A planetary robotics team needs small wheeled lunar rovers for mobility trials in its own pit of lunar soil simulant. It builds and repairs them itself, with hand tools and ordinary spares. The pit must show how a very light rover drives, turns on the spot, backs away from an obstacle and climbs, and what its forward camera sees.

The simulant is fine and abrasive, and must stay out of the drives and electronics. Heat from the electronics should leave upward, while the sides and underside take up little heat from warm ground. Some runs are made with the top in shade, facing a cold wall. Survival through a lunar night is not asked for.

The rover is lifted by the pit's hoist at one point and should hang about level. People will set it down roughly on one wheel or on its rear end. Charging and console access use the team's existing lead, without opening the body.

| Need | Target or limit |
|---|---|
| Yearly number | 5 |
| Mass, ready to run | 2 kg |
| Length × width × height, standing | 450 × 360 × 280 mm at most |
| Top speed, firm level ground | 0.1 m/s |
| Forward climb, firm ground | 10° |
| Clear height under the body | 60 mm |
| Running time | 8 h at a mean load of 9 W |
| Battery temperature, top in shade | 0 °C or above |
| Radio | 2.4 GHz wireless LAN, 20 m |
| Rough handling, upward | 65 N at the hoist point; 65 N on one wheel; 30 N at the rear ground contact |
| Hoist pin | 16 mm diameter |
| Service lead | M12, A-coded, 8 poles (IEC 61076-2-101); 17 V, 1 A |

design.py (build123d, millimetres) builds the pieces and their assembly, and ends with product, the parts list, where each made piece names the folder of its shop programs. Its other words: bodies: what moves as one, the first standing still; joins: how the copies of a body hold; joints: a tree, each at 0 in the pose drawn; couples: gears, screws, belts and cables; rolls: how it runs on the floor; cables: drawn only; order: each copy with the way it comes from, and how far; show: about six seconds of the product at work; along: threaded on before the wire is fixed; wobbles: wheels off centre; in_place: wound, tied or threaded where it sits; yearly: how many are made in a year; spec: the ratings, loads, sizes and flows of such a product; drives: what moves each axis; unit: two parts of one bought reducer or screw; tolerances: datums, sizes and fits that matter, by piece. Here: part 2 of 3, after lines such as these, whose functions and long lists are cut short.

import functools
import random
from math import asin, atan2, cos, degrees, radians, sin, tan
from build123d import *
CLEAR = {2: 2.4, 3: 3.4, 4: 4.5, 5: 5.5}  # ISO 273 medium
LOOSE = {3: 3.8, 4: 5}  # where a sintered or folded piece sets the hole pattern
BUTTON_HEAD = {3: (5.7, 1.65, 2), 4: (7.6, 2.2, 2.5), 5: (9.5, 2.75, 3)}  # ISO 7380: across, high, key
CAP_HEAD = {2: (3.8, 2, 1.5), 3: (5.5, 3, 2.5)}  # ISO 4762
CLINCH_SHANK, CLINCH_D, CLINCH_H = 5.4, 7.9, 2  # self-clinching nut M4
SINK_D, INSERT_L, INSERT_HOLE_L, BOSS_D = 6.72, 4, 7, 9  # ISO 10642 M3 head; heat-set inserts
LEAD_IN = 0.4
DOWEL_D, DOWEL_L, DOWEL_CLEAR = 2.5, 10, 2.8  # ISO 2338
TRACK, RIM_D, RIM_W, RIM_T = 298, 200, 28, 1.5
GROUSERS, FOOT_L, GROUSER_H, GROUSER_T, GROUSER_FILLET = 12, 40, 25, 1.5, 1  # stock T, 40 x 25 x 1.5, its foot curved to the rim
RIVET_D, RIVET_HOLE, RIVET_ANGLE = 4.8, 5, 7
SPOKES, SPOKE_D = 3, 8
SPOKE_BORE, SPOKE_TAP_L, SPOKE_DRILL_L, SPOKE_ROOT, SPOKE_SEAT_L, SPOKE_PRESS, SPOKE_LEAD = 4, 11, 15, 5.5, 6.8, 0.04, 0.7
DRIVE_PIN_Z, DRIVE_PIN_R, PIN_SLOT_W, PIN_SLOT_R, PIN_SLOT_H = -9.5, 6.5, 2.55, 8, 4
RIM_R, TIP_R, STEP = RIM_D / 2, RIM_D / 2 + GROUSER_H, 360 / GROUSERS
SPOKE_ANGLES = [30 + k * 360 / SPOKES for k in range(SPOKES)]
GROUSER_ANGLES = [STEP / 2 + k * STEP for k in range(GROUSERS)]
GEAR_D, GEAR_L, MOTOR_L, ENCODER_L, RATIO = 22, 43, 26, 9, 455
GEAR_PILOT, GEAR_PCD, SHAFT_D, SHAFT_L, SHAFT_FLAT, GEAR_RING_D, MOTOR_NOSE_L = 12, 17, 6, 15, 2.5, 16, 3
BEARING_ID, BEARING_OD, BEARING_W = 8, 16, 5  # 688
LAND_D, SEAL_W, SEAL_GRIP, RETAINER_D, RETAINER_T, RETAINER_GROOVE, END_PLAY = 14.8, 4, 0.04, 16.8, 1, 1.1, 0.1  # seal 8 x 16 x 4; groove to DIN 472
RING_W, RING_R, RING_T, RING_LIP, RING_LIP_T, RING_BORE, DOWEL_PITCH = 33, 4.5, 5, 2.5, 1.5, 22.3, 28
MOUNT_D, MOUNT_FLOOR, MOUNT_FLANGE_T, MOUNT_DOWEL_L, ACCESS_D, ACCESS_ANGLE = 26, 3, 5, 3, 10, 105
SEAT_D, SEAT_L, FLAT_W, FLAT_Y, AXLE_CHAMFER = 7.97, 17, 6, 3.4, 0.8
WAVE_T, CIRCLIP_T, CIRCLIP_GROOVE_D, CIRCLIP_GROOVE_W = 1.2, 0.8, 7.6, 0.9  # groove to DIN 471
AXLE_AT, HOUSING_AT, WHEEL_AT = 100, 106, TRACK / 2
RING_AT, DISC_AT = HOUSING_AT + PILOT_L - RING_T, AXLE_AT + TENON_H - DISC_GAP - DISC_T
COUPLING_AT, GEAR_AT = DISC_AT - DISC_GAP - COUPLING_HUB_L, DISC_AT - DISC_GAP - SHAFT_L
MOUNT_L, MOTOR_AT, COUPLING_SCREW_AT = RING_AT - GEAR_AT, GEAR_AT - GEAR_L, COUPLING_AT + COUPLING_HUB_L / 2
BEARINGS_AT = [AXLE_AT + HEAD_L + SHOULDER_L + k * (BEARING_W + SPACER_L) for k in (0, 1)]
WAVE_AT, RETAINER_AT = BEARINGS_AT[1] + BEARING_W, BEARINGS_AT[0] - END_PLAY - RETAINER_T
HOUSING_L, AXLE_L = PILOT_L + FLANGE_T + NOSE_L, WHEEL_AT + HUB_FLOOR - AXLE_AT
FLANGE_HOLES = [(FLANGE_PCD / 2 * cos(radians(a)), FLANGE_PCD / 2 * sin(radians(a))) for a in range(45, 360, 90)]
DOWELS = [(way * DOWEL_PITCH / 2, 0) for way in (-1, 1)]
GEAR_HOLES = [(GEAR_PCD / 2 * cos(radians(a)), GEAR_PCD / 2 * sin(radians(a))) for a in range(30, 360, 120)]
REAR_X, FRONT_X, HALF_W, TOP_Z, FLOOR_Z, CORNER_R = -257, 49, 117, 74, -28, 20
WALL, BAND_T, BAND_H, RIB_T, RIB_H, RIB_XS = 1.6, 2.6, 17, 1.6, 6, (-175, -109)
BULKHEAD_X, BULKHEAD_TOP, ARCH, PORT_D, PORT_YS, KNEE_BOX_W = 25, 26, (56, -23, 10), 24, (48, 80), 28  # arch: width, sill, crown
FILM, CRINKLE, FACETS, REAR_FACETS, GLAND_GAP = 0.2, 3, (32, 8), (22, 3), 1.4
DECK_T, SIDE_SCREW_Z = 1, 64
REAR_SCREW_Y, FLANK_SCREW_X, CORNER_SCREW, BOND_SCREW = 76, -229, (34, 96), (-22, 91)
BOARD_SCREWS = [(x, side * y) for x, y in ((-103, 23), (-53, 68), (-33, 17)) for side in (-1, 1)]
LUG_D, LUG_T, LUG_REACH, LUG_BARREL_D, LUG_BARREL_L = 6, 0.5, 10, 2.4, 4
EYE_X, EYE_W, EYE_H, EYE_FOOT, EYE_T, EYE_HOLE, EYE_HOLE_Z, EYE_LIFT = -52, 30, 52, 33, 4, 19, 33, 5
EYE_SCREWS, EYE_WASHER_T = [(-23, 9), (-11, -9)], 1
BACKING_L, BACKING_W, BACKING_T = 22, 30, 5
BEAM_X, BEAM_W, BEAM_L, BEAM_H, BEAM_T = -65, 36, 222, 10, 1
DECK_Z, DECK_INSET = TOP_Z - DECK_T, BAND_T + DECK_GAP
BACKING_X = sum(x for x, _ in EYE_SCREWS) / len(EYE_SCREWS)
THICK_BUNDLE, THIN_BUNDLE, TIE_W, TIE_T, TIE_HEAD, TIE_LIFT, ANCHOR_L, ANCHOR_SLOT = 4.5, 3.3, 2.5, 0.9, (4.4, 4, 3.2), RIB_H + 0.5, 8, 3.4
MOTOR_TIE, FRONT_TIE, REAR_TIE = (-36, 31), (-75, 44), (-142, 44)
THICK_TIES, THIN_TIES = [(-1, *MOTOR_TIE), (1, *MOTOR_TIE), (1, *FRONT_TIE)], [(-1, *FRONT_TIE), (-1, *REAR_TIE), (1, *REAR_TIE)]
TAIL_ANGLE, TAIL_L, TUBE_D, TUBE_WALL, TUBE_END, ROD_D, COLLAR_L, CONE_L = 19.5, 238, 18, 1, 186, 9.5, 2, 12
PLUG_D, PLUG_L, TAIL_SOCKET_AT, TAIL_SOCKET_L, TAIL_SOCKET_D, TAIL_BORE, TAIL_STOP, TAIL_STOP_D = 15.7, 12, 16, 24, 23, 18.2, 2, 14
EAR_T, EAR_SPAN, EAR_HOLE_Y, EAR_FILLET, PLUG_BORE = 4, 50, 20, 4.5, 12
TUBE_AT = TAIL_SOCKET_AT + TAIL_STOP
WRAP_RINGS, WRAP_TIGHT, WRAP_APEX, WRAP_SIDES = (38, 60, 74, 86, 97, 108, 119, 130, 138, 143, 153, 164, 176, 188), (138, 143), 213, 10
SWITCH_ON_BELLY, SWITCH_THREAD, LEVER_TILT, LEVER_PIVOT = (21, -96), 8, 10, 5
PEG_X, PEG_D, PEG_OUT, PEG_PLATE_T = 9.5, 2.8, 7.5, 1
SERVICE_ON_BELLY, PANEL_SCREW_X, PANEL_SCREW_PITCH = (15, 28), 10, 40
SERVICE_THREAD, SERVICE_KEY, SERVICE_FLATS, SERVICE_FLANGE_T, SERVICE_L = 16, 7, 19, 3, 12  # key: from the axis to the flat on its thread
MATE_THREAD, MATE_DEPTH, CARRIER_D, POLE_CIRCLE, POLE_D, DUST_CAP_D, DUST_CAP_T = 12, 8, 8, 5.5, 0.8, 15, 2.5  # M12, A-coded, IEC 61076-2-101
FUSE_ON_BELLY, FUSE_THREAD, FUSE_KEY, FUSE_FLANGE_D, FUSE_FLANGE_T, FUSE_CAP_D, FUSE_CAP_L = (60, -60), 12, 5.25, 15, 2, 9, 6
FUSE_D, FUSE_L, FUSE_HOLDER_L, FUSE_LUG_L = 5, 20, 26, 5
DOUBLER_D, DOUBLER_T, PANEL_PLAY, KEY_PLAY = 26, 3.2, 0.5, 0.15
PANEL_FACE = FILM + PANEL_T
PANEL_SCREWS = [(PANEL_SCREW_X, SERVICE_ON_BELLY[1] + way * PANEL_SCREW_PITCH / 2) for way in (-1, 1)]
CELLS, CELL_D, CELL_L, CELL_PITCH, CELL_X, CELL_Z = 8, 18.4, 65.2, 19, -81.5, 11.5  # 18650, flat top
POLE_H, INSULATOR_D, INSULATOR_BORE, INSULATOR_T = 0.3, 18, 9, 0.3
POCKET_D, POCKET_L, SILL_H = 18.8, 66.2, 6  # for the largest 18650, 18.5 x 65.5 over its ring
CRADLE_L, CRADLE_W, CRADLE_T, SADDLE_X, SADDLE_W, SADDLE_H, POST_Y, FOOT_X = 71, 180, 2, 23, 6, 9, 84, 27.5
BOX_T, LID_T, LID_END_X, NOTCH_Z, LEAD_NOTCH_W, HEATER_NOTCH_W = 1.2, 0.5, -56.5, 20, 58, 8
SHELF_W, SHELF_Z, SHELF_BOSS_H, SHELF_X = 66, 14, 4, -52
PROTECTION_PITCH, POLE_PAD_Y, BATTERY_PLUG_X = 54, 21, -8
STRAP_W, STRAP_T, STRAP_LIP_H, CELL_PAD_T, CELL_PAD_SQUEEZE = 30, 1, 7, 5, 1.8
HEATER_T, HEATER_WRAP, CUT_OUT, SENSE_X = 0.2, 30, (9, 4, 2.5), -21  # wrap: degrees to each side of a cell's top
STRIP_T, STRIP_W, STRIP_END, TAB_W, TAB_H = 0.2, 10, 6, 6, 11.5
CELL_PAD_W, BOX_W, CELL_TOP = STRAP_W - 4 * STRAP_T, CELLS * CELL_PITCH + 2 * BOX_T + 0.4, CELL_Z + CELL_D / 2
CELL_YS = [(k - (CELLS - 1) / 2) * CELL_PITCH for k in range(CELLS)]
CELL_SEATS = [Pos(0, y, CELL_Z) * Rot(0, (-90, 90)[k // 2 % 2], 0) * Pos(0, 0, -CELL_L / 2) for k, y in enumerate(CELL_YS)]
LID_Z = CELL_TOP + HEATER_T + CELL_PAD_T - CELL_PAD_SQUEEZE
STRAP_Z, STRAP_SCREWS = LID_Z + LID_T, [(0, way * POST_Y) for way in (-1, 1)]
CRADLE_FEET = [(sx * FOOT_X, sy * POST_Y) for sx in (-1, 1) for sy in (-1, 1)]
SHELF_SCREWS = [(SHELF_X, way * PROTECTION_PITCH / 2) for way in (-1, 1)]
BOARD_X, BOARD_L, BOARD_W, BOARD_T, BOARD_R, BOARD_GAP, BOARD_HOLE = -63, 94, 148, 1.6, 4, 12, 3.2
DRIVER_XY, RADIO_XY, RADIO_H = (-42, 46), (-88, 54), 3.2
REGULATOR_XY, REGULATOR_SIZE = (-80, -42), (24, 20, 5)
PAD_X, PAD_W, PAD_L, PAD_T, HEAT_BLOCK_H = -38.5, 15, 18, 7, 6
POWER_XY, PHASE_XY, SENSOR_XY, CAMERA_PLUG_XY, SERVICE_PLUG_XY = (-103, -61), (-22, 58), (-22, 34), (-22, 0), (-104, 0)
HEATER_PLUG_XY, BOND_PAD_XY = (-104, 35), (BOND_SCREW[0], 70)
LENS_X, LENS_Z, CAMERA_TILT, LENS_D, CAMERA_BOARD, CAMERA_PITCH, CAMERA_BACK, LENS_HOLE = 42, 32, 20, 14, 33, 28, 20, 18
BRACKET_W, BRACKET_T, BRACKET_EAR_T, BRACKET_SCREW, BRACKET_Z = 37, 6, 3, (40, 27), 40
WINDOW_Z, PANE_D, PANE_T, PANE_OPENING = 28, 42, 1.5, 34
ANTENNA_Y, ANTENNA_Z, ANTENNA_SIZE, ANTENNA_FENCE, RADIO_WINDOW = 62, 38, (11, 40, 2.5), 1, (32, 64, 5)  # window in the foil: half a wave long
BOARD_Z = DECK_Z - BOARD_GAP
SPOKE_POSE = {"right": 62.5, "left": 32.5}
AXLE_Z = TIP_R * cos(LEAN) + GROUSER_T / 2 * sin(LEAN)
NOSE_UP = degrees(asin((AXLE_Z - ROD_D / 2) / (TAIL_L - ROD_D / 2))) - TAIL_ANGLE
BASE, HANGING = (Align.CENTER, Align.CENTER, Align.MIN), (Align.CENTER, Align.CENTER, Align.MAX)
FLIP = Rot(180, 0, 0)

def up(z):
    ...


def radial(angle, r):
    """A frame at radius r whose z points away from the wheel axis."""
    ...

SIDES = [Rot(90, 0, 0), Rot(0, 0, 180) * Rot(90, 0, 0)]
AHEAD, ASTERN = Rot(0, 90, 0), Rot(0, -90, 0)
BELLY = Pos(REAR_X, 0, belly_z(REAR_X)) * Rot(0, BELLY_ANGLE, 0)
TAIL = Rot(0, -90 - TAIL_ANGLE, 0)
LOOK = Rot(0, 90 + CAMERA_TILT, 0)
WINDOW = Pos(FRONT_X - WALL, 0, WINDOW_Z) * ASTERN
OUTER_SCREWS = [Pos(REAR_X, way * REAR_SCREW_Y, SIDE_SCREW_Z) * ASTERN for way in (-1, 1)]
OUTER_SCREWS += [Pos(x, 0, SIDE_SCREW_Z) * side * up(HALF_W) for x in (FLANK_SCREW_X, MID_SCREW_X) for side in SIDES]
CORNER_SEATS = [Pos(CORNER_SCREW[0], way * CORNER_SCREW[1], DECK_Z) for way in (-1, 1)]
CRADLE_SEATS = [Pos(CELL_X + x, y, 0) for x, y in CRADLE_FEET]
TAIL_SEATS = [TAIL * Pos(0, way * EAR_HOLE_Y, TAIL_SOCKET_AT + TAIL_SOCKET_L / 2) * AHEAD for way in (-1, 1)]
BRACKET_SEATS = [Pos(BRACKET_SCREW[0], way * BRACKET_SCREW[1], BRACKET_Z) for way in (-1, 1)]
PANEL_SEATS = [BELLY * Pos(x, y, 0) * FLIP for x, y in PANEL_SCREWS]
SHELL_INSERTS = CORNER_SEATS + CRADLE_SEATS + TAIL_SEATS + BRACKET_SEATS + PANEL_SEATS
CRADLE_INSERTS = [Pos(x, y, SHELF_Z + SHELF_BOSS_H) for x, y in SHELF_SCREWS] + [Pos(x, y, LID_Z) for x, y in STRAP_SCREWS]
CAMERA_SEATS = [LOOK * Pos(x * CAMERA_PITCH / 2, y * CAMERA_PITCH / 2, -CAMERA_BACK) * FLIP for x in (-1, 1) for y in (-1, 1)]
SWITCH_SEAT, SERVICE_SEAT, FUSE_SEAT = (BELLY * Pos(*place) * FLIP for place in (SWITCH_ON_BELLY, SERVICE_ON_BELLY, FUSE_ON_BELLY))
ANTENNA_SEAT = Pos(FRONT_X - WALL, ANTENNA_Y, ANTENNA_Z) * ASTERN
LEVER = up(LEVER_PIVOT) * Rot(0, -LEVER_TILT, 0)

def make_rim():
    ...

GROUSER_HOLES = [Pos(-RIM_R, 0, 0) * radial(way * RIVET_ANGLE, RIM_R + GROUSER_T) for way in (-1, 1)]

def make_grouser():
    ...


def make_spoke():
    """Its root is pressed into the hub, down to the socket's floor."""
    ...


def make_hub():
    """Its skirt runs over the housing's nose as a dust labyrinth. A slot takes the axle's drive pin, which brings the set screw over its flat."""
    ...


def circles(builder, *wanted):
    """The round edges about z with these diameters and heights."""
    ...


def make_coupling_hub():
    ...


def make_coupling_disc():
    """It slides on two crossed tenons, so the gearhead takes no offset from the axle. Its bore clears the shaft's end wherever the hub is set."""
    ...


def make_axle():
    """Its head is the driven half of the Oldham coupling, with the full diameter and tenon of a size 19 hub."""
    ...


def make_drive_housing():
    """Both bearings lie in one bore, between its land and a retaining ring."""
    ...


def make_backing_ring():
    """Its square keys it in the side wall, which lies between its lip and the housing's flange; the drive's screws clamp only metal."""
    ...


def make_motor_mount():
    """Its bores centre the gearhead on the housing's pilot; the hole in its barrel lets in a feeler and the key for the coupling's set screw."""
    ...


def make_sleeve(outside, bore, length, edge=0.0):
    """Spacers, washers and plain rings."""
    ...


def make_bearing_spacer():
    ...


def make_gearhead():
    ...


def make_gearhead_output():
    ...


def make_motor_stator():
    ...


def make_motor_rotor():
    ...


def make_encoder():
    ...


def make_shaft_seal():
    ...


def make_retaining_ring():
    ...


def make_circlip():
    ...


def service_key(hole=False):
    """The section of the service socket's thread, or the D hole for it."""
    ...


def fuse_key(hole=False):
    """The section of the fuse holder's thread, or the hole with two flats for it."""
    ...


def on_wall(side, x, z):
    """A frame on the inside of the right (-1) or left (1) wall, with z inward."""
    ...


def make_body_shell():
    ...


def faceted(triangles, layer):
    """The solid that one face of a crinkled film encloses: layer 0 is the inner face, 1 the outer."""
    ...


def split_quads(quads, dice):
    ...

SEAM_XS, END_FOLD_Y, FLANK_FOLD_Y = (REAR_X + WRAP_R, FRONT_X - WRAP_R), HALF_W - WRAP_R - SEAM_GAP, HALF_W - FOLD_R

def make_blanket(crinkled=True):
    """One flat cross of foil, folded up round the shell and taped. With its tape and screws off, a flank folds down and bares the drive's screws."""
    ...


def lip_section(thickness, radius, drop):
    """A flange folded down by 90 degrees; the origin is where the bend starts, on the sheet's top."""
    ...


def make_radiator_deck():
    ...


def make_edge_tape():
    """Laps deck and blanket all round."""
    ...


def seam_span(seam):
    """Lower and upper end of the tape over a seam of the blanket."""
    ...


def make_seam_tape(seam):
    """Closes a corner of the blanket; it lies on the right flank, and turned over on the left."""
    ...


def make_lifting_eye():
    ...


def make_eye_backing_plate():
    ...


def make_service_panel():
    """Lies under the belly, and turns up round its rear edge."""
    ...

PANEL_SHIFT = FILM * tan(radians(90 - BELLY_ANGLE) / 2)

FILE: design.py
def panel_holes():
    with BuildSketch() as holes:
        with Locations((PANEL_SHIFT, 0)):
            with Locations(SERVICE_ON_BELLY):
                add(service_key(hole=True))
            with Locations(*PANEL_SCREWS):
                Circle(LOOSE[3] / 2)
    return holes.sketch


# ---------------------------------------------------------------- tail

def make_tail_tube():
    return make_sleeve(TUBE_D, TUBE_D - 2 * TUBE_WALL, TUBE_END - TUBE_AT)


def make_tail_tip():
    with BuildPart() as tip:
        with BuildSketch(Plane.XZ) as half:
            end = TAIL_L - TUBE_END
            Polygon((0, -PLUG_L), (PLUG_D / 2, -PLUG_L), (PLUG_D / 2, 0), (TUBE_D / 2, 0), (TUBE_D / 2, COLLAR_L),
                    (ROD_D / 2, COLLAR_L + CONE_L), (ROD_D / 2, end - ROD_D / 2), (0, end - ROD_D / 2), align=None)
        revolve(axis=Axis.Z)
        with Locations(up(end - ROD_D / 2)):
            Sphere(ROD_D / 2)
        chamfer(circles(tip, (PLUG_D, -PLUG_L)), LEAD_IN)
        Cylinder(PLUG_BORE / 2, PLUG_L, align=HANGING, mode=Mode.SUBTRACT)
    return tip.part


def tail_socket_section():
    with BuildSketch() as section:
        Circle(TAIL_SOCKET_D / 2)
        Rectangle(EAR_T, EAR_SPAN, align=(Align.MIN, Align.CENTER))
        fillet([v for v in section.vertices() if 1 < abs(v.Y) < EAR_HOLE_Y], EAR_FILLET)
    return section.sketch


def make_tail_socket():
    with BuildPart() as socket:
        extrude(tail_socket_section(), amount=TAIL_SOCKET_L)
        Hole(TAIL_STOP_D / 2)
        with Locations(up(TAIL_SOCKET_L)):
            CounterSinkHole(TAIL_BORE / 2, TAIL_BORE / 2 + LEAD_IN, TAIL_SOCKET_L - TAIL_STOP, 90)
        with Locations(*[Pos(EAR_T, way * EAR_HOLE_Y, TAIL_SOCKET_L / 2) * AHEAD for way in (-1, 1)]):
            Hole(LOOSE[3] / 2, EAR_T)
    return socket.part


WRAP = BELLY * up(-FILM)
TAIL_IN_WRAP = WRAP.inverse() * TAIL


@functools.cache
def wrap_facets():
    """Triangles of the crinkled sleeve, drawn tight at one turn of tape, and its first ring."""
    dice = random.Random(5)

    @functools.cache
    def node(ring, k):
        along, loose = WRAP_RINGS[ring], WRAP_RINGS[ring] not in WRAP_TIGHT
        angle = (k + loose * dice.uniform(-0.2, 0.2)) * 360 / WRAP_SIDES
        r = TUBE_D / 2 / cos(radians(180 / WRAP_SIDES)) + loose * (0.4 + dice.uniform(0.2, 1) * CRINKLE * (0.7 + 0.45 * cos(radians(angle))))
        along += dice.uniform(-2.5, 2.5) * (loose and ring > 0)
        return tuple((TAIL_IN_WRAP * up(along) * radial(angle, r + t)).position for t in (0, FILM))

    last, around = len(WRAP_RINGS) - 1, [(k, (k + 1) % WRAP_SIDES) for k in range(WRAP_SIDES)]
    quads = [[node(n, a), node(n, b), node(n + 1, b), node(n + 1, a)] for n in range(last) for a, b in around]
    apex = tuple((TAIL_IN_WRAP * up(WRAP_APEX + t)).position for t in (0, 2.5 * FILM))
    return split_quads(quads, dice) + [[node(last, a), node(last, b), apex] for a, b in around], [node(0, k) for k in range(WRAP_SIDES)]


def make_tail_wrap():
    """Foil tape, wound loosely round the tail up to the belly."""
    triangles, mouth = wrap_facets()
    with BuildPart() as wrap:
        add(faceted([*triangles, mouth], 1))
        add(faceted([*triangles, mouth], 0), mode=Mode.SUBTRACT)
        split(bisect_by=Plane.XY, keep=Keep.BOTTOM)
        with Locations(TAIL_IN_WRAP * up(TUBE_END)):
            Cylinder(ROD_D / 2 + 0.05, TAIL_L - TUBE_END, align=BASE, mode=Mode.SUBTRACT)
    return wrap.part


# ---------------------------------------------------------------- battery and electronics

def make_battery_cradle():
    """With its lid it is a closed box round the cells, their strips and every lead ahead of the protection board."""
    with BuildPart() as cradle:
        with BuildSketch():
            RectangleRounded(CRADLE_L, CRADLE_W, 3)
            with GridLocations(0, 2 * CELL_PITCH, 1, CELLS // 2):
                RectangleRounded(2 * SADDLE_X - SADDLE_W - 2, 2 * CELL_PITCH - 6, 4, mode=Mode.SUBTRACT)
        extrude(amount=CRADLE_T)
        with GridLocations(2 * SADDLE_X, 0, 2, 1):
            Box(SADDLE_W, BOX_W, SADDLE_H, align=BASE)
        with Locations(*[Pos(0, y, CELL_Z + (POCKET_D - CELL_D) / 2) * AHEAD for y in CELL_YS]):
            Cylinder(POCKET_D / 2, POCKET_L, mode=Mode.SUBTRACT)
        with GridLocations((CRADLE_L + POCKET_L) / 2, 0, 2, 1):  # sills stop each can at both ends, below the strips
            Box((CRADLE_L - POCKET_L) / 2, BOX_W, SILL_H, align=BASE)
        with BuildSketch():  # walls, and the strap's posts
            Rectangle(CRADLE_L, BOX_W)
            with GridLocations(0, 2 * POST_Y - CRADLE_T - BOX_T, 1, 2):
                SlotCenterToCenter(CRADLE_T + BOX_T, BOSS_D, rotation=90)
            Rectangle(CRADLE_L - 2 * BOX_T, BOX_W - 2 * BOX_T, mode=Mode.SUBTRACT)
        extrude(amount=LID_Z)
        with Locations((SHELF_X, 0, SHELF_Z)):
            Box(2 * (-CRADLE_L / 2 - SHELF_X), SHELF_W, CRADLE_T, align=HANGING)
        with Locations(*[(-CRADLE_L / 2, way * (SHELF_W - BOX_T) / 2, LID_Z) for way in (-1, 1)]):  # cheeks carry the shelf, and the lid over the board's pads
            Box(-CRADLE_L / 2 - LID_END_X, BOX_T, LID_Z - SHELF_Z, align=(Align.MAX, Align.CENTER, Align.MAX))
        with Locations(((BOX_T - CRADLE_L) / 2, 0, NOTCH_Z)):
            Box(2 * BOX_T, LEAD_NOTCH_W, LID_Z, align=BASE, mode=Mode.SUBTRACT)
        with Locations((SENSE_X, (BOX_W - BOX_T) / 2, CELL_TOP)):
            Box(HEATER_NOTCH_W, 2 * BOX_T, LID_Z, align=BASE, mode=Mode.SUBTRACT)
        with Locations(*CRADLE_INSERTS[:len(SHELF_SCREWS)]):
            Cylinder(BOSS_D / 2, SHELF_BOSS_H + CRADLE_T, align=HANGING)
        with Locations(*CRADLE_INSERTS):
            Hole((3 + 1) / 2, INSERT_HOLE_L)
        with Locations(*CRADLE_FEET):
            Hole(LOOSE[3] / 2)
    return cradle.part


def make_battery_lid():
    """Insulating sheet under the strap; it is on before any screw is driven near the cells."""
    with BuildPart() as lid:
        with BuildSketch() as outline:
            Rectangle(CRADLE_L, BOX_W)
            Rectangle(STRAP_W, CRADLE_W)
            Rectangle(-LID_END_X, SHELF_W, align=(Align.MAX, Align.CENTER))
            fillet(outline.vertices(), 1)
            with Locations(*STRAP_SCREWS):
                Circle(LOOSE[3] / 2, mode=Mode.SUBTRACT)
        extrude(amount=LID_T)
    return lid.part


def make_pack_heater():
    """A film, stuck over the top of every cell and pressed there by the pad. Its tail carries the cut-out, in series."""
    r, wrap = CELL_D / 2, radians(HEATER_WRAP)
    with BuildPart() as heater:
        with BuildSketch(Plane.YZ):
            with Locations((0, CELL_Z + r * cos(wrap))):
                Rectangle((CELLS - 1) * CELL_PITCH, HEATER_T, align=(Align.CENTER, Align.MIN))
            with Locations(*[(y, CELL_Z) for y in CELL_YS]):
                Circle(r + HEATER_T)
                Circle(r, mode=Mode.SUBTRACT)
            with Locations((0, CELL_Z + r * cos(wrap))):
                Rectangle(BOX_W, CELL_D, align=(Align.CENTER, Align.MIN), mode=Mode.INTERSECT)
        extrude(amount=CELL_PAD_W / 2, both=True)
        with Locations((0, CELL_YS[-1], CELL_TOP)):
            Box(-SENSE_X, CUT_OUT[1], HEATER_T, align=(Align.MAX, Align.CENTER, Align.MIN))
        with Locations((SENSE_X, CELL_YS[-1], CELL_TOP)):
            Box(*CUT_OUT, align=BASE)
    return heater.part


def make_plate(length, width, thickness, corner, holes=(), hole_d=CLEAR[3]):
    """Flat pieces with round corners."""
    with BuildPart() as plate:
        with BuildSketch():
            RectangleRounded(length, width, corner)
            if holes:
                with Locations(*holes):
                    Circle(hole_d / 2, mode=Mode.SUBTRACT)
        extrude(amount=thickness)
    return plate.part


# Channels: width, length, height, sheet, and holes as x, y, diameter
STRAP = (STRAP_W, CRADLE_W, STRAP_LIP_H, STRAP_T, [(x, y, LOOSE[3]) for x, y in STRAP_SCREWS])
BEAM_SCREWS = [(x, y) for x, y in BOARD_SCREWS if abs(x - BEAM_X) < BEAM_W / 2]
BEAM = (BEAM_W, BEAM_L, BEAM_H, BEAM_T, [(EYE_X + x - BEAM_X, y, CLEAR[5]) for x, y in EYE_SCREWS] + [(x - BEAM_X, y, LOOSE[3]) for x, y in BEAM_SCREWS])


def channel_web(width, length, height, sheet, holes):
    """The flat web, and for each lip a frame on its edge and half its length."""
    with BuildSketch() as web:
        Rectangle(width - 4 * sheet, length)
        for x, y, d in holes:
            with Locations((x, y)):
                Circle(d / 2, mode=Mode.SUBTRACT)
    return web.sketch, [(Rot(0, 0, turn) * Pos(width / 2 - 2 * sheet, 0, 0), length / 2) for turn in (0, 180)]


def make_channel(width, length, height, sheet, holes):
    web, lips = channel_web(width, length, height, sheet, holes)
    with BuildPart() as channel:
        extrude(web, amount=-sheet)
        for edge, half in lips:
            extrude(edge * lip_section(sheet, sheet, height), amount=half, both=True)
    return channel.part


def make_battery_strap():
    """Stiff enough to press the middle cells too; it is fitted with its lips up."""
    return make_channel(*STRAP)


def make_deck_beam():
    """Carries the eye's load out to the deck's lips and the flank screws, so that deck and board stay flat."""
    return make_channel(*BEAM)


def make_cell_pad():
    return make_plate(CELL_PAD_W, CELLS * CELL_PITCH - 1, CELL_PAD_T, 2)


def make_thermal_pad():
    return make_plate(PAD_W, PAD_L, PAD_T, 2)


def make_heat_block():
    """Bridges the beam's depth between a driver's pad and the deck."""
    return make_block(PAD_W, PAD_L, HEAT_BLOCK_H)


def make_main_board():
    return make_plate(BOARD_L, BOARD_W, BOARD_T, BOARD_R, [(x - BOARD_X, -y) for x, y in BOARD_SCREWS], BOARD_HOLE)


def make_window():
    """Keeps the dust out in front of the camera."""
    with BuildPart() as pane:
        Cylinder(PANE_D / 2, PANE_T, align=BASE)
    return pane.part


def cell_strip(cells):
    """Spot welded across the ends of so many cells, with a solder tab above them."""
    with BuildPart() as strip:
        with BuildSketch():
            RectangleRounded((cells - 1) * CELL_PITCH + 2 * STRIP_END, STRIP_W, 2)
            with Locations((0, TAB_H / 2)):
                RectangleRounded(TAB_W, TAB_H, 1.5)
        extrude(amount=STRIP_T)
    return strip.part


def make_cell_link():
    return cell_strip(4)


def make_cell_end_strip():
    return cell_strip(2)


def make_camera_bracket():
    """Its origin is the front of the lens."""
    with BuildPart() as bracket:
        ear_x, ear_y = BRACKET_SCREW[0] - LENS_X, BRACKET_SCREW[1]
        with BuildSketch(Plane(LOOK * up(-CAMERA_BACK))):
            RectangleRounded(BRACKET_W, BRACKET_W, 3)
            RectangleRounded(LENS_HOLE, LENS_HOLE, 1, mode=Mode.SUBTRACT)
        extrude(amount=BRACKET_T)
        with BuildSketch(Plane.XY.offset(BRACKET_Z - LENS_Z)) as ears:
            root, back = BRACKET_W / 2 - 1, -CAMERA_BACK + 2
            Polygon((back, root), (ear_x + BOSS_D / 2, root), (ear_x + BOSS_D / 2, ear_y + BOSS_D / 2), (ear_x - BOSS_D / 2, ear_y + BOSS_D / 2), align=None)
            with Locations((ear_x, ear_y)):
                Circle(LOOSE[3] / 2, mode=Mode.SUBTRACT)
            mirror(about=Plane.XZ)
        extrude(amount=BRACKET_EAR_T)
        with Locations(*CAMERA_SEATS):
            Hole((2 + 1) / 2, BRACKET_T)
    return bracket.part


def make_camera():
    with BuildPart() as camera:
        Cylinder(LENS_D / 2, CAMERA_BACK, align=HANGING)
        with Locations(up(-CAMERA_BACK)):
            Box(LENS_HOLE - 1, LENS_HOLE - 1, 8, align=BASE)
            Box(CAMERA_BOARD, CAMERA_BOARD, BOARD_T, align=HANGING)
            Box(16, 16, 5, align=HANGING)
            with GridLocations(CAMERA_PITCH, CAMERA_PITCH, 2, 2):
                Hole(CLEAR[2] / 2, BOARD_T)
        Cone(3, LENS_D / 2 - 1, 1.5, align=HANGING, mode=Mode.SUBTRACT)
    return camera.part


def make_cell():
    with BuildPart() as cell:
        Cylinder(CELL_D / 2, CELL_L - POLE_H, align=BASE)
        chamfer(cell.edges().filter_by(GeomType.CIRCLE), 0.4)
        Cylinder(4, CELL_L, align=BASE)
    return cell.part


def make_protection_board():
    with BuildPart() as board:
        add(make_plate(24, PROTECTION_PITCH + 8, BOARD_T, 2, [(0, way * PROTECTION_PITCH / 2) for way in (-1, 1)]))
        with Locations(up(BOARD_T)), GridLocations(0, 10, 1, 4):
            Box(6, 5, 1.6, align=BASE)
    return board.part


FUSE_SIDE_LUG = Pos(0.8 - FUSE_THREAD / 2, 0, -FUSE_L + 2)


def make_fuse_holder():
    """Two flats on its thread key it in the shell. Its origin lies on the shell's outside."""
    with BuildPart() as holder:
        Cylinder(FUSE_FLANGE_D / 2, FUSE_FLANGE_T, align=BASE)
        extrude(fuse_key(), amount=-FUSE_L / 2)
        Cylinder(FUSE_THREAD / 2 - 1, FUSE_HOLDER_L, align=HANGING)
        Box(2.8, 0.8, FUSE_HOLDER_L + FUSE_LUG_L, align=HANGING)
        with Locations(FUSE_SIDE_LUG):
            Box(0.8, 2.8, FUSE_LUG_L, align=BASE)
        with Locations(up(FUSE_FLANGE_T)):
            CounterBoreHole(FUSE_D / 2 + 0.1, FUSE_CAP_D / 2, FUSE_CAP_L, FUSE_FLANGE_T + FUSE_L + 1)
    return holder.part


def make_fuse_cap():
    """Turned out with a screwdriver, it brings the fuse with it."""
    with BuildPart() as cap:
        Cylinder(FUSE_CAP_D / 2, FUSE_CAP_L, align=HANGING)
        Box(1, FUSE_CAP_D - 2, 1.2, align=HANGING, mode=Mode.SUBTRACT)
        with Locations(up(-FUSE_FLANGE_T - 1)):
            Cylinder(FUSE_D / 2, FUSE_CAP_L, align=HANGING, mode=Mode.SUBTRACT)
    return cap.part


def make_fuse():
    with BuildPart() as fuse:
        Cylinder(FUSE_D / 2 - 0.2, FUSE_L, align=HANGING)
        with Locations(up(0), up(5 - FUSE_L)):
            Cylinder(FUSE_D / 2, 5, align=HANGING)
    return fuse.part


def make_block(length, width, height):
    """Small boxed parts."""
    with BuildPart() as block:
        Box(length, width, height, align=BASE)
    return block.part


# Keyed connectors: width, length, socket height, plug height
CONNECTORS = {"Power": (4.4, 15.6, 9, 14), "Phase": (4.4, 12.6, 9, 14), "Sensor": (4.2, 13.2, 4, 5.7), "Camera": (4.2, 10.8, 4, 5.7), "Service": (4.2, 14.5, 4, 5.7),
              "Heater": (4.2, 8.3, 4, 5.7), "Battery": (5.2, 10.2, 9, 13)}
SOCKET_FLOOR, SOCKET_WALL, CONTACT_GRIP = 1, 0.6, 0.04


def make_connector(kind, plug=False):
    """A rib on the plug runs in a slot of the socket, so it goes in one way only."""
    width, length, socket_h, plug_h = CONNECTORS[kind]
    with BuildPart() as connector:
        if not plug:
            Box(width, length, socket_h, align=BASE)
        with BuildSketch(Plane.XY.offset(SOCKET_FLOOR)):
            Rectangle(width - 2 * SOCKET_WALL + plug * CONTACT_GRIP, length - 2 * SOCKET_WALL)
            Rectangle(width / 2, 2, align=(Align.MIN, Align.CENTER))
        extrude(amount=plug_h, mode=Mode.ADD if plug else Mode.SUBTRACT)
    return connector.part


def make_main_switch():
    """The peg of its locating plate passes through the shell and keeps it from turning. Its origin lies on the shell's outside."""
    with BuildPart() as switch:
        with Locations(up(-DOUBLER_T)):
            Box(13, 11, 12, align=HANGING)
            Cylinder(SWITCH_THREAD / 2, DOUBLER_T + LEVER_PIVOT, align=BASE)
            with GridLocations(0, 5, 1, 2):
                Box(2.5, 0.8, 16, align=HANGING)
            Box(PEG_X + PEG_D / 2 + 0.5, 2 * PEG_D, PEG_PLATE_T, align=(Align.MIN, Align.CENTER, Align.MAX))
            with Locations((PEG_X, 0)):
                Cylinder(PEG_D / 2, DOUBLER_T + PEG_OUT, align=BASE)
        chamfer(switch.edges().sort_by(Axis.Z)[-1], LEAD_IN)
        with Locations(LEVER * up(-1)):
            Cylinder(1.5, 11, align=BASE)
    return switch.part


def make_lever_cap():
    with BuildPart() as cap:
        Cylinder(3.8, 18, align=BASE)
        fillet(cap.edges().sort_by(Axis.Z)[-1], 1)
        Cylinder(1.4, 9, align=BASE, mode=Mode.SUBTRACT)
    return cap.part


def make_service_socket():
    """Eight poles: two for each charging lead, four for console and reset. A flat on its thread keys it in panel and shell. Its origin lies under its flange."""
    with BuildPart() as socket:
        add(make_nut(MATE_THREAD, SERVICE_FLATS, SERVICE_FLANGE_T))
        extrude(service_key(), amount=-SERVICE_L)
        with Locations(up(SERVICE_FLANGE_T - MATE_DEPTH)):
            Cylinder(MATE_THREAD / 2, MATE_DEPTH, align=BASE, mode=Mode.SUBTRACT)
        with BuildSketch(Plane.XY.offset(SERVICE_FLANGE_T - MATE_DEPTH)):  # contact carrier, with its keyway
            Circle(CARRIER_D / 2)
            with Locations((-CARRIER_D / 2, 0)):
                Circle(POLE_D, mode=Mode.SUBTRACT)
            with PolarLocations(POLE_CIRCLE / 2, 7):
                Circle(POLE_D / 2, mode=Mode.SUBTRACT)
            Circle(POLE_D / 2, mode=Mode.SUBTRACT)
        extrude(amount=MATE_DEPTH - 0.5)
    return socket.part


def make_dust_cap():
    with BuildPart() as cap:
        Cylinder(DUST_CAP_D / 2, DUST_CAP_T, align=BASE)
        chamfer(circles(cap, (DUST_CAP_D, DUST_CAP_T)), LEAD_IN)
        Cylinder(MATE_THREAD / 2, MATE_DEPTH - 2, align=HANGING)
        Cylinder(CARRIER_D / 2 + 0.5, MATE_DEPTH - 2, align=HANGING, mode=Mode.SUBTRACT)
        with Locations(up(DUST_CAP_T)):
            Box(1.5, DUST_CAP_D - 4, 1.2, align=HANGING, mode=Mode.SUBTRACT)
    return cap.part


def make_antenna():
    """Stuck inside the front wall, which is bare of foil there; nothing of it stands out."""
    return make_block(*ANTENNA_SIZE)


def make_cable_tie(bundle):
    """Drawn tight round the bundle and its anchor. Its origin lies on the wall."""
    with BuildPart() as tie:
        with BuildSketch(Plane.YZ):
            with Locations((0, TIE_LIFT)):
                SlotCenterToCenter(bundle, bundle + 2 * TIE_T, rotation=90)
                SlotCenterToCenter(bundle, bundle, rotation=90, mode=Mode.SUBTRACT)
        extrude(amount=TIE_W / 2, both=True)
        with Locations(up(TIE_LIFT + bundle + TIE_T / 2)):
            Box(*TIE_HEAD, align=BASE)
    return tie.part


def make_bond_lug():
    """A ring terminal, which joins the deck to the board's ground."""
    with BuildPart() as lug:
        with BuildSketch():
            Circle(LUG_D / 2)
            Rectangle(LUG_BARREL_D / 2, LUG_REACH, align=(Align.CENTER, Align.MIN))
            Circle(BOARD_HOLE / 2, mode=Mode.SUBTRACT)
        extrude(amount=LUG_T)
        with Locations(LUG_END):
            Cylinder(LUG_BARREL_D / 2, LUG_BARREL_L, align=HANGING)
    return lug.part


LUG_END = Pos(0, LUG_REACH, LUG_BARREL_D / 2 + 0.1) * Rot(-90, 0, 0)


# ---------------------------------------------------------------- standard parts

def hex_socket(key, top, depth):
    with BuildSketch(Plane.XY.offset(top), mode=Mode.PRIVATE) as hexagon:
        RegularPolygon(key / 2, 6, major_radius=False)
    return extrude(hexagon.sketch, amount=-depth, mode=Mode.PRIVATE)


def make_screw(head, d, length):
    """head: "button", "cap", "sunk", "wafer" or "set"."""
    with BuildPart() as screw:
        Cylinder(d / 2, length, align=HANGING)
        chamfer(screw.edges().sort_by(Axis.Z)[0], 0.11 * d)
        across, high, key = {"button": BUTTON_HEAD.get(d), "cap": CAP_HEAD.get(d), "sunk": (SINK_D, 0, 2), "wafer": (6, 0.8, 2), "set": (d, 0, d / 2)}[head]
        if head == "button":
            with BuildSketch(Plane.XZ):
                with BuildLine():
                    Polyline((0.2 * across, high), (0, high), (0, 0), (across / 2, 0), (across / 2, 0.15 * high))
                    RadiusArc((across / 2, 0.15 * high), (0.2 * across, high), -0.6 * across)
                make_face()
            revolve(axis=Axis.Z)
        elif head == "sunk":
            Cone(d / 2, across / 2, (across - d) / 2, align=HANGING)
        elif high:
            Cylinder(across / 2, high, align=BASE)
            chamfer(screw.edges().filter_by(GeomType.CIRCLE).sort_by(Axis.Z)[-1], 0.3)
        add(hex_socket(key, high, 0.42 * d), mode=Mode.SUBTRACT)
    return screw.part


def make_nut(d, flats, height):
    with BuildPart() as nut:
        with BuildSketch():
            RegularPolygon(flats / 2, 6, major_radius=False)
            Circle(d / 2, mode=Mode.SUBTRACT)
        extrude(amount=height)
        add(make_sleeve(flats * 1.16, d, height, 0.075 * flats), mode=Mode.INTERSECT)
    return nut.part


def make_dowel():
    with BuildPart() as dowel:
        Cylinder(DOWEL_D / 2, DOWEL_L, align=BASE)
        chamfer(dowel.edges().filter_by(GeomType.CIRCLE), DOWEL_D / 10)
    return dowel.part


def make_insert(d):
    with BuildPart() as insert:
        Cylinder((d + 1) / 2, INSERT_L, align=HANGING)
        Hole(d / 2)
    return insert.part


def make_clinch_nut():
    with BuildPart() as nut:
        Cylinder(CLINCH_SHANK / 2, 0.9, align=HANGING)
        Cylinder(CLINCH_D / 2, CLINCH_H, align=BASE)
        Hole(4 / 2)
    return nut.part

def make_rivet():
    """A blind rivet as set: domed head, the mandrel's bore, and the bulb inside the rim."""
    grip = GROUSER_T + RIM_T + 0.05
    with BuildPart() as rivet:
        with BuildSketch(Plane.XZ):
            with BuildLine():
                Polyline((1.4, 1.3), (1.4, -grip - 3), (2.2, -grip - 3), (3.2, -grip - 1.4), (3.2, -grip), (RIVET_D / 2, -grip), (RIVET_D / 2, 0), (4.75, 0), (4.75, 0.3))
                RadiusArc((4.75, 0.3), (1.4, 1.3), -10)
            make_face()
        revolve(axis=Axis.Z)
        with Locations(up(-grip)):
            Cylinder(1.4, 3, align=HANGING)
    return rivet.part


# ---------------------------------------------------------------- places, as the rover stands

BODY = up(AXLE_Z) * Rot(0, -NOSE_UP, 0)
DRIVES = [BODY * side for side in SIDES]
WHEELS = [drive * Rot(0, 0, pose - SPOKE_ANGLES[0] - way * NOSE_UP) for drive, pose, way in zip(DRIVES, SPOKE_POSE.values(), (1, -1))]
HUBS = [wheel * up(WHEEL_AT) for wheel in WHEELS]
CRADLE = BODY * Pos(CELL_X, 0, 0)
LENS = BODY * Pos(LENS_X, 0, LENS_Z)
EYE = BODY * Pos(EYE_X, 0, TOP_Z + EYE_LIFT)
SENSED_CELLS = (CELLS // 2, CELLS - 2)  # one thermistor for the protection board, one for the heater's thermostat and the controller
THERMISTORS = [Pos(CELL_X + SENSE_X, CELL_YS[k], CELL_TOP) for k in SENSED_CELLS]
PROTECTION = Pos(CELL_X + SHELF_X, 0, SHELF_Z + SHELF_BOSS_H)
BATTERY_PLUG = PROTECTION * Pos(BATTERY_PLUG_X, 0, BOARD_T)
LIP_INSIDE = up(-DECK_INSET - DECK_T) * FLIP


def on_board(x, y, side=1):
    return BODY * Pos(x, side * y, BOARD_Z - BOARD_T) * FLIP


def on_cells(end, y):
    """On the front (1) or rear (-1) end of the cells."""
    return CRADLE * Pos(end * CELL_L / 2, y, CELL_Z) * Rot(0, 0, 90 * end) * Rot(90, 0, 0)


SOCKETS = {"Power": [on_board(*POWER_XY)], "Camera": [on_board(*CAMERA_PLUG_XY)], "Service": [on_board(*SERVICE_PLUG_XY)],
           "Phase": [on_board(*PHASE_XY, side) for side in (-1, 1)], "Sensor": [on_board(*SENSOR_XY, side) for side in (-1, 1)],
           "Heater": [on_board(*HEATER_PLUG_XY)], "Battery": [BODY * BATTERY_PLUG]}
BOND_SEATS = [Pos(BOND_SCREW[0], side * BOND_SCREW[1], DECK_Z) * Rot(0, 0, 90 - 90 * side) * FLIP for side in (-1, 1)]
CELL_PLACES = [CRADLE * at for at in CELL_SEATS]
PAD_PLACES = [BODY * Pos(PAD_X, side * DRIVER_XY[1], DECK_Z - HEAT_BLOCK_H) for side in (-1, 1)]
SEAM_PLACES = [[BODY * up(sum(seam_span(seam)) / 2) * turn for turn in (up(0), FLIP)] for seam in SEAM_XS]
SPOKE_PLACES = [hub * radial(a, SPOKE_ROOT) for hub in HUBS for a in SPOKE_ANGLES]
GROUSER_PLACES = [hub * Rot(0, 0, a) * Pos(RIM_R, 0, 0) for hub in HUBS for a in GROUSER_ANGLES]
RIVET_PLACES = [grouser * hole for grouser in GROUSER_PLACES for hole in GROUSER_HOLES]
# Frame screws, each with the thickness that it clamps
FRAME_SCREWS = [BODY * at * up(t) for seats, t in ((TAIL_SEATS, EAR_T), (BRACKET_SEATS, BRACKET_EAR_T)) for at in seats]
PACK_SCREWS = [CRADLE * at * up(t) for at, t in zip(CRADLE_INSERTS, [BOARD_T] * 2 + [LID_T + STRAP_T] * 2)] + [BODY * at * up(CRADLE_T) for at in CRADLE_SEATS]

if __name__ == "__main__":
    rim, grouser, rivet, spoke, hub, axle = make_rim(), make_grouser(), make_rivet(), make_spoke(), make_hub(), make_axle()
    housing, ring, mount, spacer, seal, circlip = make_drive_housing(), make_backing_ring(), make_motor_mount(), make_bearing_spacer(), make_shaft_seal(), make_circlip()
    gearhead, output, stator, rotor, encoder = make_gearhead(), make_gearhead_output(), make_motor_stator(), make_motor_rotor(), make_encoder()
    inner_ring, outer_ring = make_sleeve(10.6, BEARING_ID, BEARING_W), make_sleeve(BEARING_OD, 11, BEARING_W, 0.3)
    retainer, wave_spring, pinion, magnet = make_retaining_ring(), make_sleeve(10.8, 8.2, WAVE_T), make_sleeve(5, 2, 4.4), make_sleeve(8, 2, 2.5)
    cell, link, end_strip, pad, thermistor = make_cell(), make_cell_link(), make_cell_end_strip(), make_thermal_pad(), make_block(6, 3, 1.5)
    thick_tie, thin_tie, lug = make_cable_tie(THICK_BUNDLE), make_cable_tie(THIN_BUNDLE), make_bond_lug()
    eye_spacer, board_spacer, nut = make_sleeve(10, 5.3, EYE_LIFT, 0.5), make_sleeve(6, 3.2, BOARD_GAP), make_nut(3, 5.5, 2.4)
    insert_m2, insert_m3, clinch_nut, eye_washer = make_insert(2), make_insert(3), make_clinch_nut(), make_sleeve(10, 5.3, EYE_WASHER_T)
    coupling_hub, coupling_disc, coupling_screw, dowel = make_coupling_hub(), make_coupling_disc(), make_screw("set", 3, 6), make_dowel()
    heat_block, beam_spacer, insulator = make_heat_block(), make_sleeve(6, 3.2, BOARD_GAP - BEAM_T), make_sleeve(INSULATOR_D, INSULATOR_BORE, INSULATOR_T)
    rear_tape, front_tape = (make_seam_tape(seam) for seam in SEAM_XS)
    spoke_screw, eye_screw, outer_screw = make_screw("button", 5, 10), make_screw("button", 5, 20), make_screw("button", 4, 8)
    hub_screw, small_screw = make_screw("set", 4, 6), make_screw("cap", 2, 6)
    housing_screw, frame_screw, pack_screw = make_screw("sunk", 3, 12), make_screw("cap", 3, 8), make_screw("cap", 3, 6)
    board_screw, deck_screw = make_screw("wafer", 3, 20), make_screw("wafer", 3, 6)
    sockets, plugs = ({kind: make_connector(kind, plug) for kind in CONNECTORS} for plug in (False, True))
    assembly = Compound(children=[
        BODY * make_body_shell(),  # Body shell-1
        BODY * make_blanket(),  # Blanket-1
        BODY * make_radiator_deck(),  # Radiator deck-1
        BODY * make_edge_tape(),  # Edge tape-1
        *[at * rear_tape for at in SEAM_PLACES[0]],  # Rear seam tape
        *[at * front_tape for at in SEAM_PLACES[1]],  # Front seam tape
        BODY * Pos(BEAM_X, 0, DECK_Z) * make_deck_beam(),  # Deck beam-1
        EYE * make_lifting_eye(),  # Lifting eye-1
        *[EYE * Pos(x, y, -EYE_LIFT) * eye_spacer for x, y in EYE_SCREWS],  # Eye spacer
        *[EYE * Pos(x, y, EYE_T) * eye_washer for x, y in EYE_SCREWS],  # Eye washer
        *[EYE * Pos(x, y, EYE_T + EYE_WASHER_T) * eye_screw for x, y in EYE_SCREWS],  # Eye screw, thread lock
        BODY * Pos(EYE_X + BACKING_X, 0, DECK_Z - BEAM_T - BACKING_T) * make_eye_backing_plate(),  # Eye backing plate-1
        *[BODY * at * up(FILM) * outer_screw for at in OUTER_SCREWS],  # Outer screw, thread lock
        *[BODY * at * LIP_INSIDE * clinch_nut for at in OUTER_SCREWS],  # Clinch nut M4
        *[BODY * at * up(DECK_T) * deck_screw for at in CORNER_SEATS],  # Deck screw, thread lock
        *[BODY * at * FLIP * up(DECK_T) * deck_screw for at in BOND_SEATS],  # Deck screw, thread lock
        *[BODY * at * insert_m3 for at in SHELL_INSERTS],  # Insert M3
        *[CRADLE * at * insert_m3 for at in CRADLE_INSERTS],  # Insert M3
        *[at * rim for at in HUBS],  # Rim
        *[at * hub for at in HUBS],  # Hub
        *[at * spoke for at in SPOKE_PLACES],  # Spoke
        *[at * up(RIM_R - SPOKE_ROOT) * spoke_screw for at in SPOKE_PLACES],  # Spoke screw, thread lock
        *[at * grouser for at in GROUSER_PLACES],  # Grouser
        *[at * rivet for at in RIVET_PLACES],  # Rivet
        *[at * radial(90, FLAT_Y + 6) * hub_screw for at in HUBS],  # Hub set screw, thread lock
        *[at * up(AXLE_AT) * axle for at in WHEELS],  # Axle
        *[at * up(DRIVE_PIN_Z) * radial(90, DRIVE_PIN_R - DOWEL_L) * dowel for at in HUBS],  # Drive pin
        *[at * up(DISC_AT) * coupling_disc for at in WHEELS],  # Coupling disc
        *[at * up(COUPLING_AT) * coupling_hub for at in WHEELS],  # Coupling hub
        *[at * up(COUPLING_SCREW_AT) * radial(90, SHAFT_FLAT + 6) * coupling_screw for at in WHEELS],  # Coupling set screw, thread lock
        *[at * up(z) * inner_ring for at in WHEELS for z in BEARINGS_AT],  # Bearing inner ring
        *[at * up(z) * outer_ring for at in DRIVES for z in BEARINGS_AT],  # Bearing outer ring
        *[at * up(BEARINGS_AT[0] + BEARING_W) * spacer for at in DRIVES],  # Bearing spacer
        *[at * up(RETAINER_AT) * retainer for at in DRIVES],  # Retaining ring
        *[at * up(WAVE_AT) * wave_spring for at in WHEELS],  # Wave washer
        *[at * up(WAVE_AT + WAVE_T) * circlip for at in WHEELS],  # Circlip
        *[at * up(HOUSING_AT + HOUSING_L - SEAL_W) * seal for at in DRIVES],  # Shaft seal
        *[at * up(HOUSING_AT) * housing for at in DRIVES],  # Drive housing
        *[at * up(RING_AT) * ring for at in DRIVES],  # Backing ring
        *[at * Pos(x, y, RING_AT + (RING_T - DOWEL_L) / 2) * dowel for at in DRIVES for x, y in DOWELS],  # Ring dowel
        *[at * up(GEAR_AT) * mount for at in DRIVES],  # Motor mount
        *[at * Pos(x, y, HALF_W) * housing_screw for at in DRIVES for x, y in FLANGE_HOLES],  # Housing screw, thread lock
        *[at * Pos(x, y, GEAR_AT + MOUNT_FLOOR) * small_screw for at in DRIVES for x, y in GEAR_HOLES],  # Screw M2, thread lock
        *[at * up(GEAR_AT) * gearhead for at in DRIVES],  # Gearhead
        *[at * up(GEAR_AT) * output for at in WHEELS],  # Gearhead output
        *[at * up(MOTOR_AT + MOTOR_NOSE_L + 0.3) * pinion for at in DRIVES],  # Sun pinion
        *[at * up(MOTOR_AT - MOTOR_L - 4.5) * magnet for at in DRIVES],  # Encoder magnet
        *[at * up(MOTOR_AT) * stator for at in DRIVES],  # Motor stator
        *[at * up(MOTOR_AT) * rotor for at in DRIVES],  # Motor rotor
        *[at * up(MOTOR_AT - MOTOR_L) * encoder for at in DRIVES],  # Encoder
        BODY * TAIL * up(TAIL_SOCKET_AT) * make_tail_socket(),  # Tail socket-1
        BODY * TAIL * up(TUBE_AT) * make_tail_tube(),  # Tail tube-1
        BODY * TAIL * up(TUBE_END) * make_tail_tip(),  # Tail tip-1
        BODY * WRAP * make_tail_wrap(),  # Tail wrap-1
        *[at * frame_screw for at in FRAME_SCREWS],  # Screw M3x8, thread lock
        CRADLE * make_battery_cradle(),  # Battery cradle-1
        *[at * cell for at in CELL_PLACES],  # Cell
        *[at * up(CELL_L - POLE_H) * insulator for at in CELL_PLACES],  # Insulating ring
        *[on_cells(end, k * CELL_PITCH) * link for end, k in ((1, -2), (-1, 0), (1, 2))],  # Cell link
        *[on_cells(-1, k * CELL_PITCH) * end_strip for k in (-3, 3)],  # Cell end strip
        CRADLE * make_pack_heater(),  # Pack heater-1
        CRADLE * up(LID_Z - CELL_PAD_T) * make_cell_pad(),  # Cell pad-1
        CRADLE * up(LID_Z) * make_battery_lid(),  # Battery lid-1
        CRADLE * up(STRAP_Z) * FLIP * make_battery_strap(),  # Battery strap-1
        *[BODY * at * thermistor for at in THERMISTORS],  # Thermistor
        BODY * PROTECTION * make_protection_board(),  # Protection board-1
        BODY * FUSE_SEAT * make_fuse_holder(),  # Fuse holder-1
        BODY * FUSE_SEAT * up(-DOUBLER_T) * FLIP * make_nut(FUSE_THREAD, 15, 3),  # Fuse holder nut-1
        BODY * FUSE_SEAT * up(-1) * make_fuse(),  # Fuse-1
        BODY * FUSE_SEAT * up(FUSE_FLANGE_T) * make_fuse_cap(),  # Fuse cap-1
        *[at * pack_screw for at in PACK_SCREWS],  # Screw M3x6, thread lock
        BODY * SWITCH_SEAT * make_main_switch(),  # Main switch-1
        BODY * SWITCH_SEAT * up(FILM) * make_nut(SWITCH_THREAD, 11, 3.5),  # Switch nut-1
        BODY * SWITCH_SEAT * LEVER * up(1) * make_lever_cap(),  # Lever cap-1
        BODY * BELLY * Pos(-PANEL_SHIFT, 0, -FILM) * make_service_panel(),  # Service panel-1
        BODY * SERVICE_SEAT * up(PANEL_FACE) * make_service_socket(),  # Service connector-1
        BODY * SERVICE_SEAT * up(-DOUBLER_T) * FLIP * make_nut(SERVICE_THREAD, SERVICE_FLATS, 3),  # Connector nut-1
        BODY * SERVICE_SEAT * up(PANEL_FACE + SERVICE_FLANGE_T) * make_dust_cap(),  # Dust cap-1
        *[BODY * at * up(PANEL_FACE) * pack_screw for at in PANEL_SEATS],  # Panel screw, thread lock
        LENS * make_camera_bracket(),  # Camera bracket-1
        LENS * LOOK * make_camera(),  # Camera-1
        *[LENS * at * insert_m2 for at in CAMERA_SEATS],  # Insert M2
        *[LENS * at * up(BOARD_T) * small_screw for at in CAMERA_SEATS],  # Screw M2, thread lock
        BODY * WINDOW * make_window(),  # Window-1
        BODY * ANTENNA_SEAT * make_antenna(),  # Antenna-1
        BODY * Pos(BOARD_X, 0, BOARD_Z) * FLIP * make_main_board(),  # Main board-1
        on_board(*RADIO_XY) * make_block(18, 19.2, RADIO_H),  # Radio module-1
        on_board(*REGULATOR_XY) * make_block(*REGULATOR_SIZE),  # Charge regulator-1
        *[BODY * Pos(x, y, BOARD_Z) * board_spacer for x, y in BOARD_SCREWS if (x, y) not in BEAM_SCREWS],  # Board spacer
        *[BODY * Pos(x, y, BOARD_Z) * beam_spacer for x, y in BEAM_SCREWS],  # Beam spacer
        *[BODY * Pos(x, y, TOP_Z) * board_screw for x, y in BOARD_SCREWS],  # Board screw, thread lock
        *[on_board(x, y) * nut for x, y in BOARD_SCREWS],  # Nut M3
        *[BODY * at * up(LUG_T) * nut for at in BOND_SEATS],  # Nut M3
        *[BODY * at * lug for at in BOND_SEATS],  # Bond lug
        *[BODY * on_wall(*tie) * thick_tie for tie in THICK_TIES],  # Cable tie, thick bundle
        *[BODY * on_wall(*tie) * thin_tie for tie in THIN_TIES],  # Cable tie, thin bundle
        *[at * heat_block for at in PAD_PLACES],  # Heat block
        *[at * up(-PAD_T) * pad for at in PAD_PLACES],  # Thermal pad
        *[at * sockets["Power"] for at in SOCKETS["Power"]],  # Power socket
        *[at * plugs["Power"] for at in SOCKETS["Power"]],  # Power plug
        *[at * sockets["Phase"] for at in SOCKETS["Phase"]],  # Phase socket
        *[at * plugs["Phase"] for at in SOCKETS["Phase"]],  # Phase plug
        *[at * sockets["Sensor"] for at in SOCKETS["Sensor"]],  # Sensor socket
        *[at * plugs["Sensor"] for at in SOCKETS["Sensor"]],  # Sensor plug
        *[at * sockets["Camera"] for at in SOCKETS["Camera"]],  # Camera socket
        *[at * plugs["Camera"] for at in SOCKETS["Camera"]],  # Camera plug
        *[at * sockets["Service"] for at in SOCKETS["Service"]],  # Service socket
        *[at * plugs["Service"] for at in SOCKETS["Service"]],  # Service plug
        *[at * sockets["Heater"] for at in SOCKETS["Heater"]],  # Heater socket
        *[at * plugs["Heater"] for at in SOCKETS["Heater"]],  # Heater plug
        *[at * sockets["Battery"] for at in SOCKETS["Battery"]],  # Battery socket
        *[at * plugs["Battery"] for at in SOCKETS["Battery"]],  # Battery plug
    ])


# ---------------------------------------------------------------- the product

def copies(piece, first, last=None):
    return [f"{piece}-{n}" for n in range(first, (last or first) + 1)]


def share(piece, side, count=1):
    """The copies on the right (0) or left (1), where each side has count."""
    return copies(piece, side * count + 1, (side + 1) * count)


def z_of(frame, sign=1):
    return [round(sign * v, 6) for v in frame.z_axis.direction]


def put(names, frame, travel=30, sign=1):
    """Comes in along the frame's z."""
    return {"put": [names] if isinstance(names, str) else names, "from": z_of(frame, sign), "travel": travel}


def put_via(name, frame, travel, depth):
    """Is lowered into the shell by depth, then pushed home against the frame's z."""
    return {"put": [name], "path": [[travel * v for v in z_of(frame)], [depth * v for v in z_of(BODY)]]}


def put_each(piece, frames, first=1, travel=15, sign=1):
    return [put(f"{piece}-{first + k}", frame, travel, sign) for k, frame in enumerate(frames)]


def wheel_steps(side):
    """The hub is locked on its axle before the rim goes on, while a straight driver reaches the set screw."""
    hub, spokes, name = HUBS[side], SPOKE_PLACES[side * SPOKES:][:SPOKES], list(SPOKE_POSE)[side]
    return [{"group": f"{name} spider", "steps": [{"put": share("Hub", side)}, *put_each("Spoke", spokes, side * SPOKES + 1)]},
            {"group": f"{name} hoop", "steps": [
                {"put": share("Rim", side)}, *put_each("Grouser", [at * AHEAD for at in GROUSER_PLACES[side * GROUSERS:][:GROUSERS]], side * GROUSERS + 1),
                *put_each("Rivet", RIVET_PLACES[side * 2 * GROUSERS:][:2 * GROUSERS], side * 2 * GROUSERS + 1)]},
            put(f"@{name} spider", hub, 45), put(share("Hub set screw, thread lock", side), hub * radial(90, 0)),
            put(f"@{name} hoop", hub, 40), *put_each("Spoke screw, thread lock", spokes, side * SPOKES + 1)]


def drive_steps(side):
    """The coupling's hub is locked last, through the mount: with the axle pushed in, it is slid up to a 0.2 feeler on the disc."""
    drive, across, name = DRIVES[side], WHEELS[side] * radial(90, 0), list(SPOKE_POSE)[side]
    inboard, outboard = zip(share("Bearing inner ring", side, 2), share("Bearing outer ring", side, 2))
    return [{"group": f"{name} gearmotor", "steps": [
                {"put": [f"{part}-{side + 1}" for part in ("Gearhead", "Gearhead output", "Sun pinion")]},
                put(share("Motor stator", side) + share("Motor rotor", side), drive, sign=-1),
                put(share("Encoder", side) + share("Encoder magnet", side), drive, sign=-1), put(share("Motor mount", side), drive),
                put(share("Screw M2, thread lock", side, len(GEAR_HOLES)), drive), put(share("Coupling hub", side), drive),
                put(share("Coupling disc", side), drive)]},
            {"group": f"{name} bearing unit", "steps": [
                {"put": share("Drive housing", side)}, put(list(outboard), drive, 30, -1), put(share("Bearing spacer", side), drive, 30, -1),
                put(list(inboard), drive, 30, -1), put(share("Retaining ring", side), drive, 10, -1), put(share("Axle", side), drive, 60, -1),
                put(share("Wave washer", side), drive), put(share("Circlip", side), drive), put(share("Shaft seal", side), drive), put(share("Drive pin", side), across, 15)]},
            put_via(f"@{name} gearmotor", drive * FLIP, MOUNT_DOWEL_L + 0.5, 110), put(f"@{name} bearing unit", drive), put(share("Housing screw, thread lock", side, len(FLANGE_HOLES)), drive),
            put(share("Coupling set screw, thread lock", side), across, 15)]


def cable(d, colour, *corners):
    """A cable in the body: straight from corner to corner, and round each at a radius of up to five diameters."""
    spots = [(BODY * Pos(*p)).position for p in corners]
    legs = [b - a for a, b in zip(spots, spots[1:])]
    room = [leg.length * (0.95 if k in (0, len(legs) - 1) else 0.48) for k, leg in enumerate(legs)]
    through = [(spots[0], legs[0])]
    for k, (into, out) in enumerate(zip(legs, legs[1:])):
        cut = min(room[k], room[k + 1], 5 * d * tan(radians(into.get_angle(out)) / 2))
        through += [(spots[k + 1] - into.normalized() * cut, into), (spots[k + 1] + out.normalized() * cut, out)]
    return {"d": d, "finish": f"{colour} plastic", "through": [["body", list(spot), list(way.normalized())] for spot, way in through + [(spots[-1], legs[-1])]]}


def lead(frame, straight):
    """The two corners of a lead that leaves a terminal along the frame's z."""
    return [tuple((frame * up(z)).position) for z in (0, straight)]


def into_plug(kind, place, dy=0, straight=14):
    return lead(Pos(place[0], place[1] + dy, BOARD_Z - BOARD_T - SOCKET_FLOOR - CONNECTORS[kind][3]) * FLIP, straight)[::-1]


def in_tie(tie, bundle, place, behind, ahead):
    """Two corners along x, through a tie; place is inward and upward from the bundle's middle."""
    side, x, z = tie
    return [(x + dx, side * (HALF_W - WALL - TIE_LIFT - bundle / 2 - place[0]), z + place[1]) for dx in (-behind, ahead)]


def motor_cables(side):
    """Phase, Hall and encoder bundles: forward off the motor, up beside the knee, back through their tie, and in a loop to their plugs."""
    bundles = [(2.4, "red", 10, (1, 0.2), 0, 30, into_plug("Phase", PHASE_XY, 0, 11)), (2, "blue", 4, (-0.85, -0.9), 3, 16, into_plug("Sensor", SENSOR_XY, 2.5, 22.5)),
               (1.8, "grey", -ENCODER_L / 2, (-0.8, 1.05), 6, 12, into_plug("Sensor", SENSOR_XY, -2.5, 18))]
    cables = []
    for k, (d, colour, along, place, wider, inmost, plug) in enumerate(bundles):
        behind, ahead = in_tie((1, *MOTOR_TIE), THICK_BUNDLE, place, 15 + wider, 16)
        front, riser, (x, _, z) = GEAR_D / 2 + 14 + 4 * k, HALF_W - KNEE_BOX_W - 9 + 3 * k, plug[0]
        corners = [*lead(Pos(GEAR_D / 2, MOTOR_AT - MOTOR_L + along, 0) * AHEAD, front - GEAR_D / 2), (front, riser, 0), (front, riser, ahead[2] + 2 * k), ahead, behind,
                   (behind[0], inmost, z), (x, inmost, z), *plug]
        cables.append(cable(d, colour, *[(x, side * y, z) for x, y, z in corners]))
    return cables
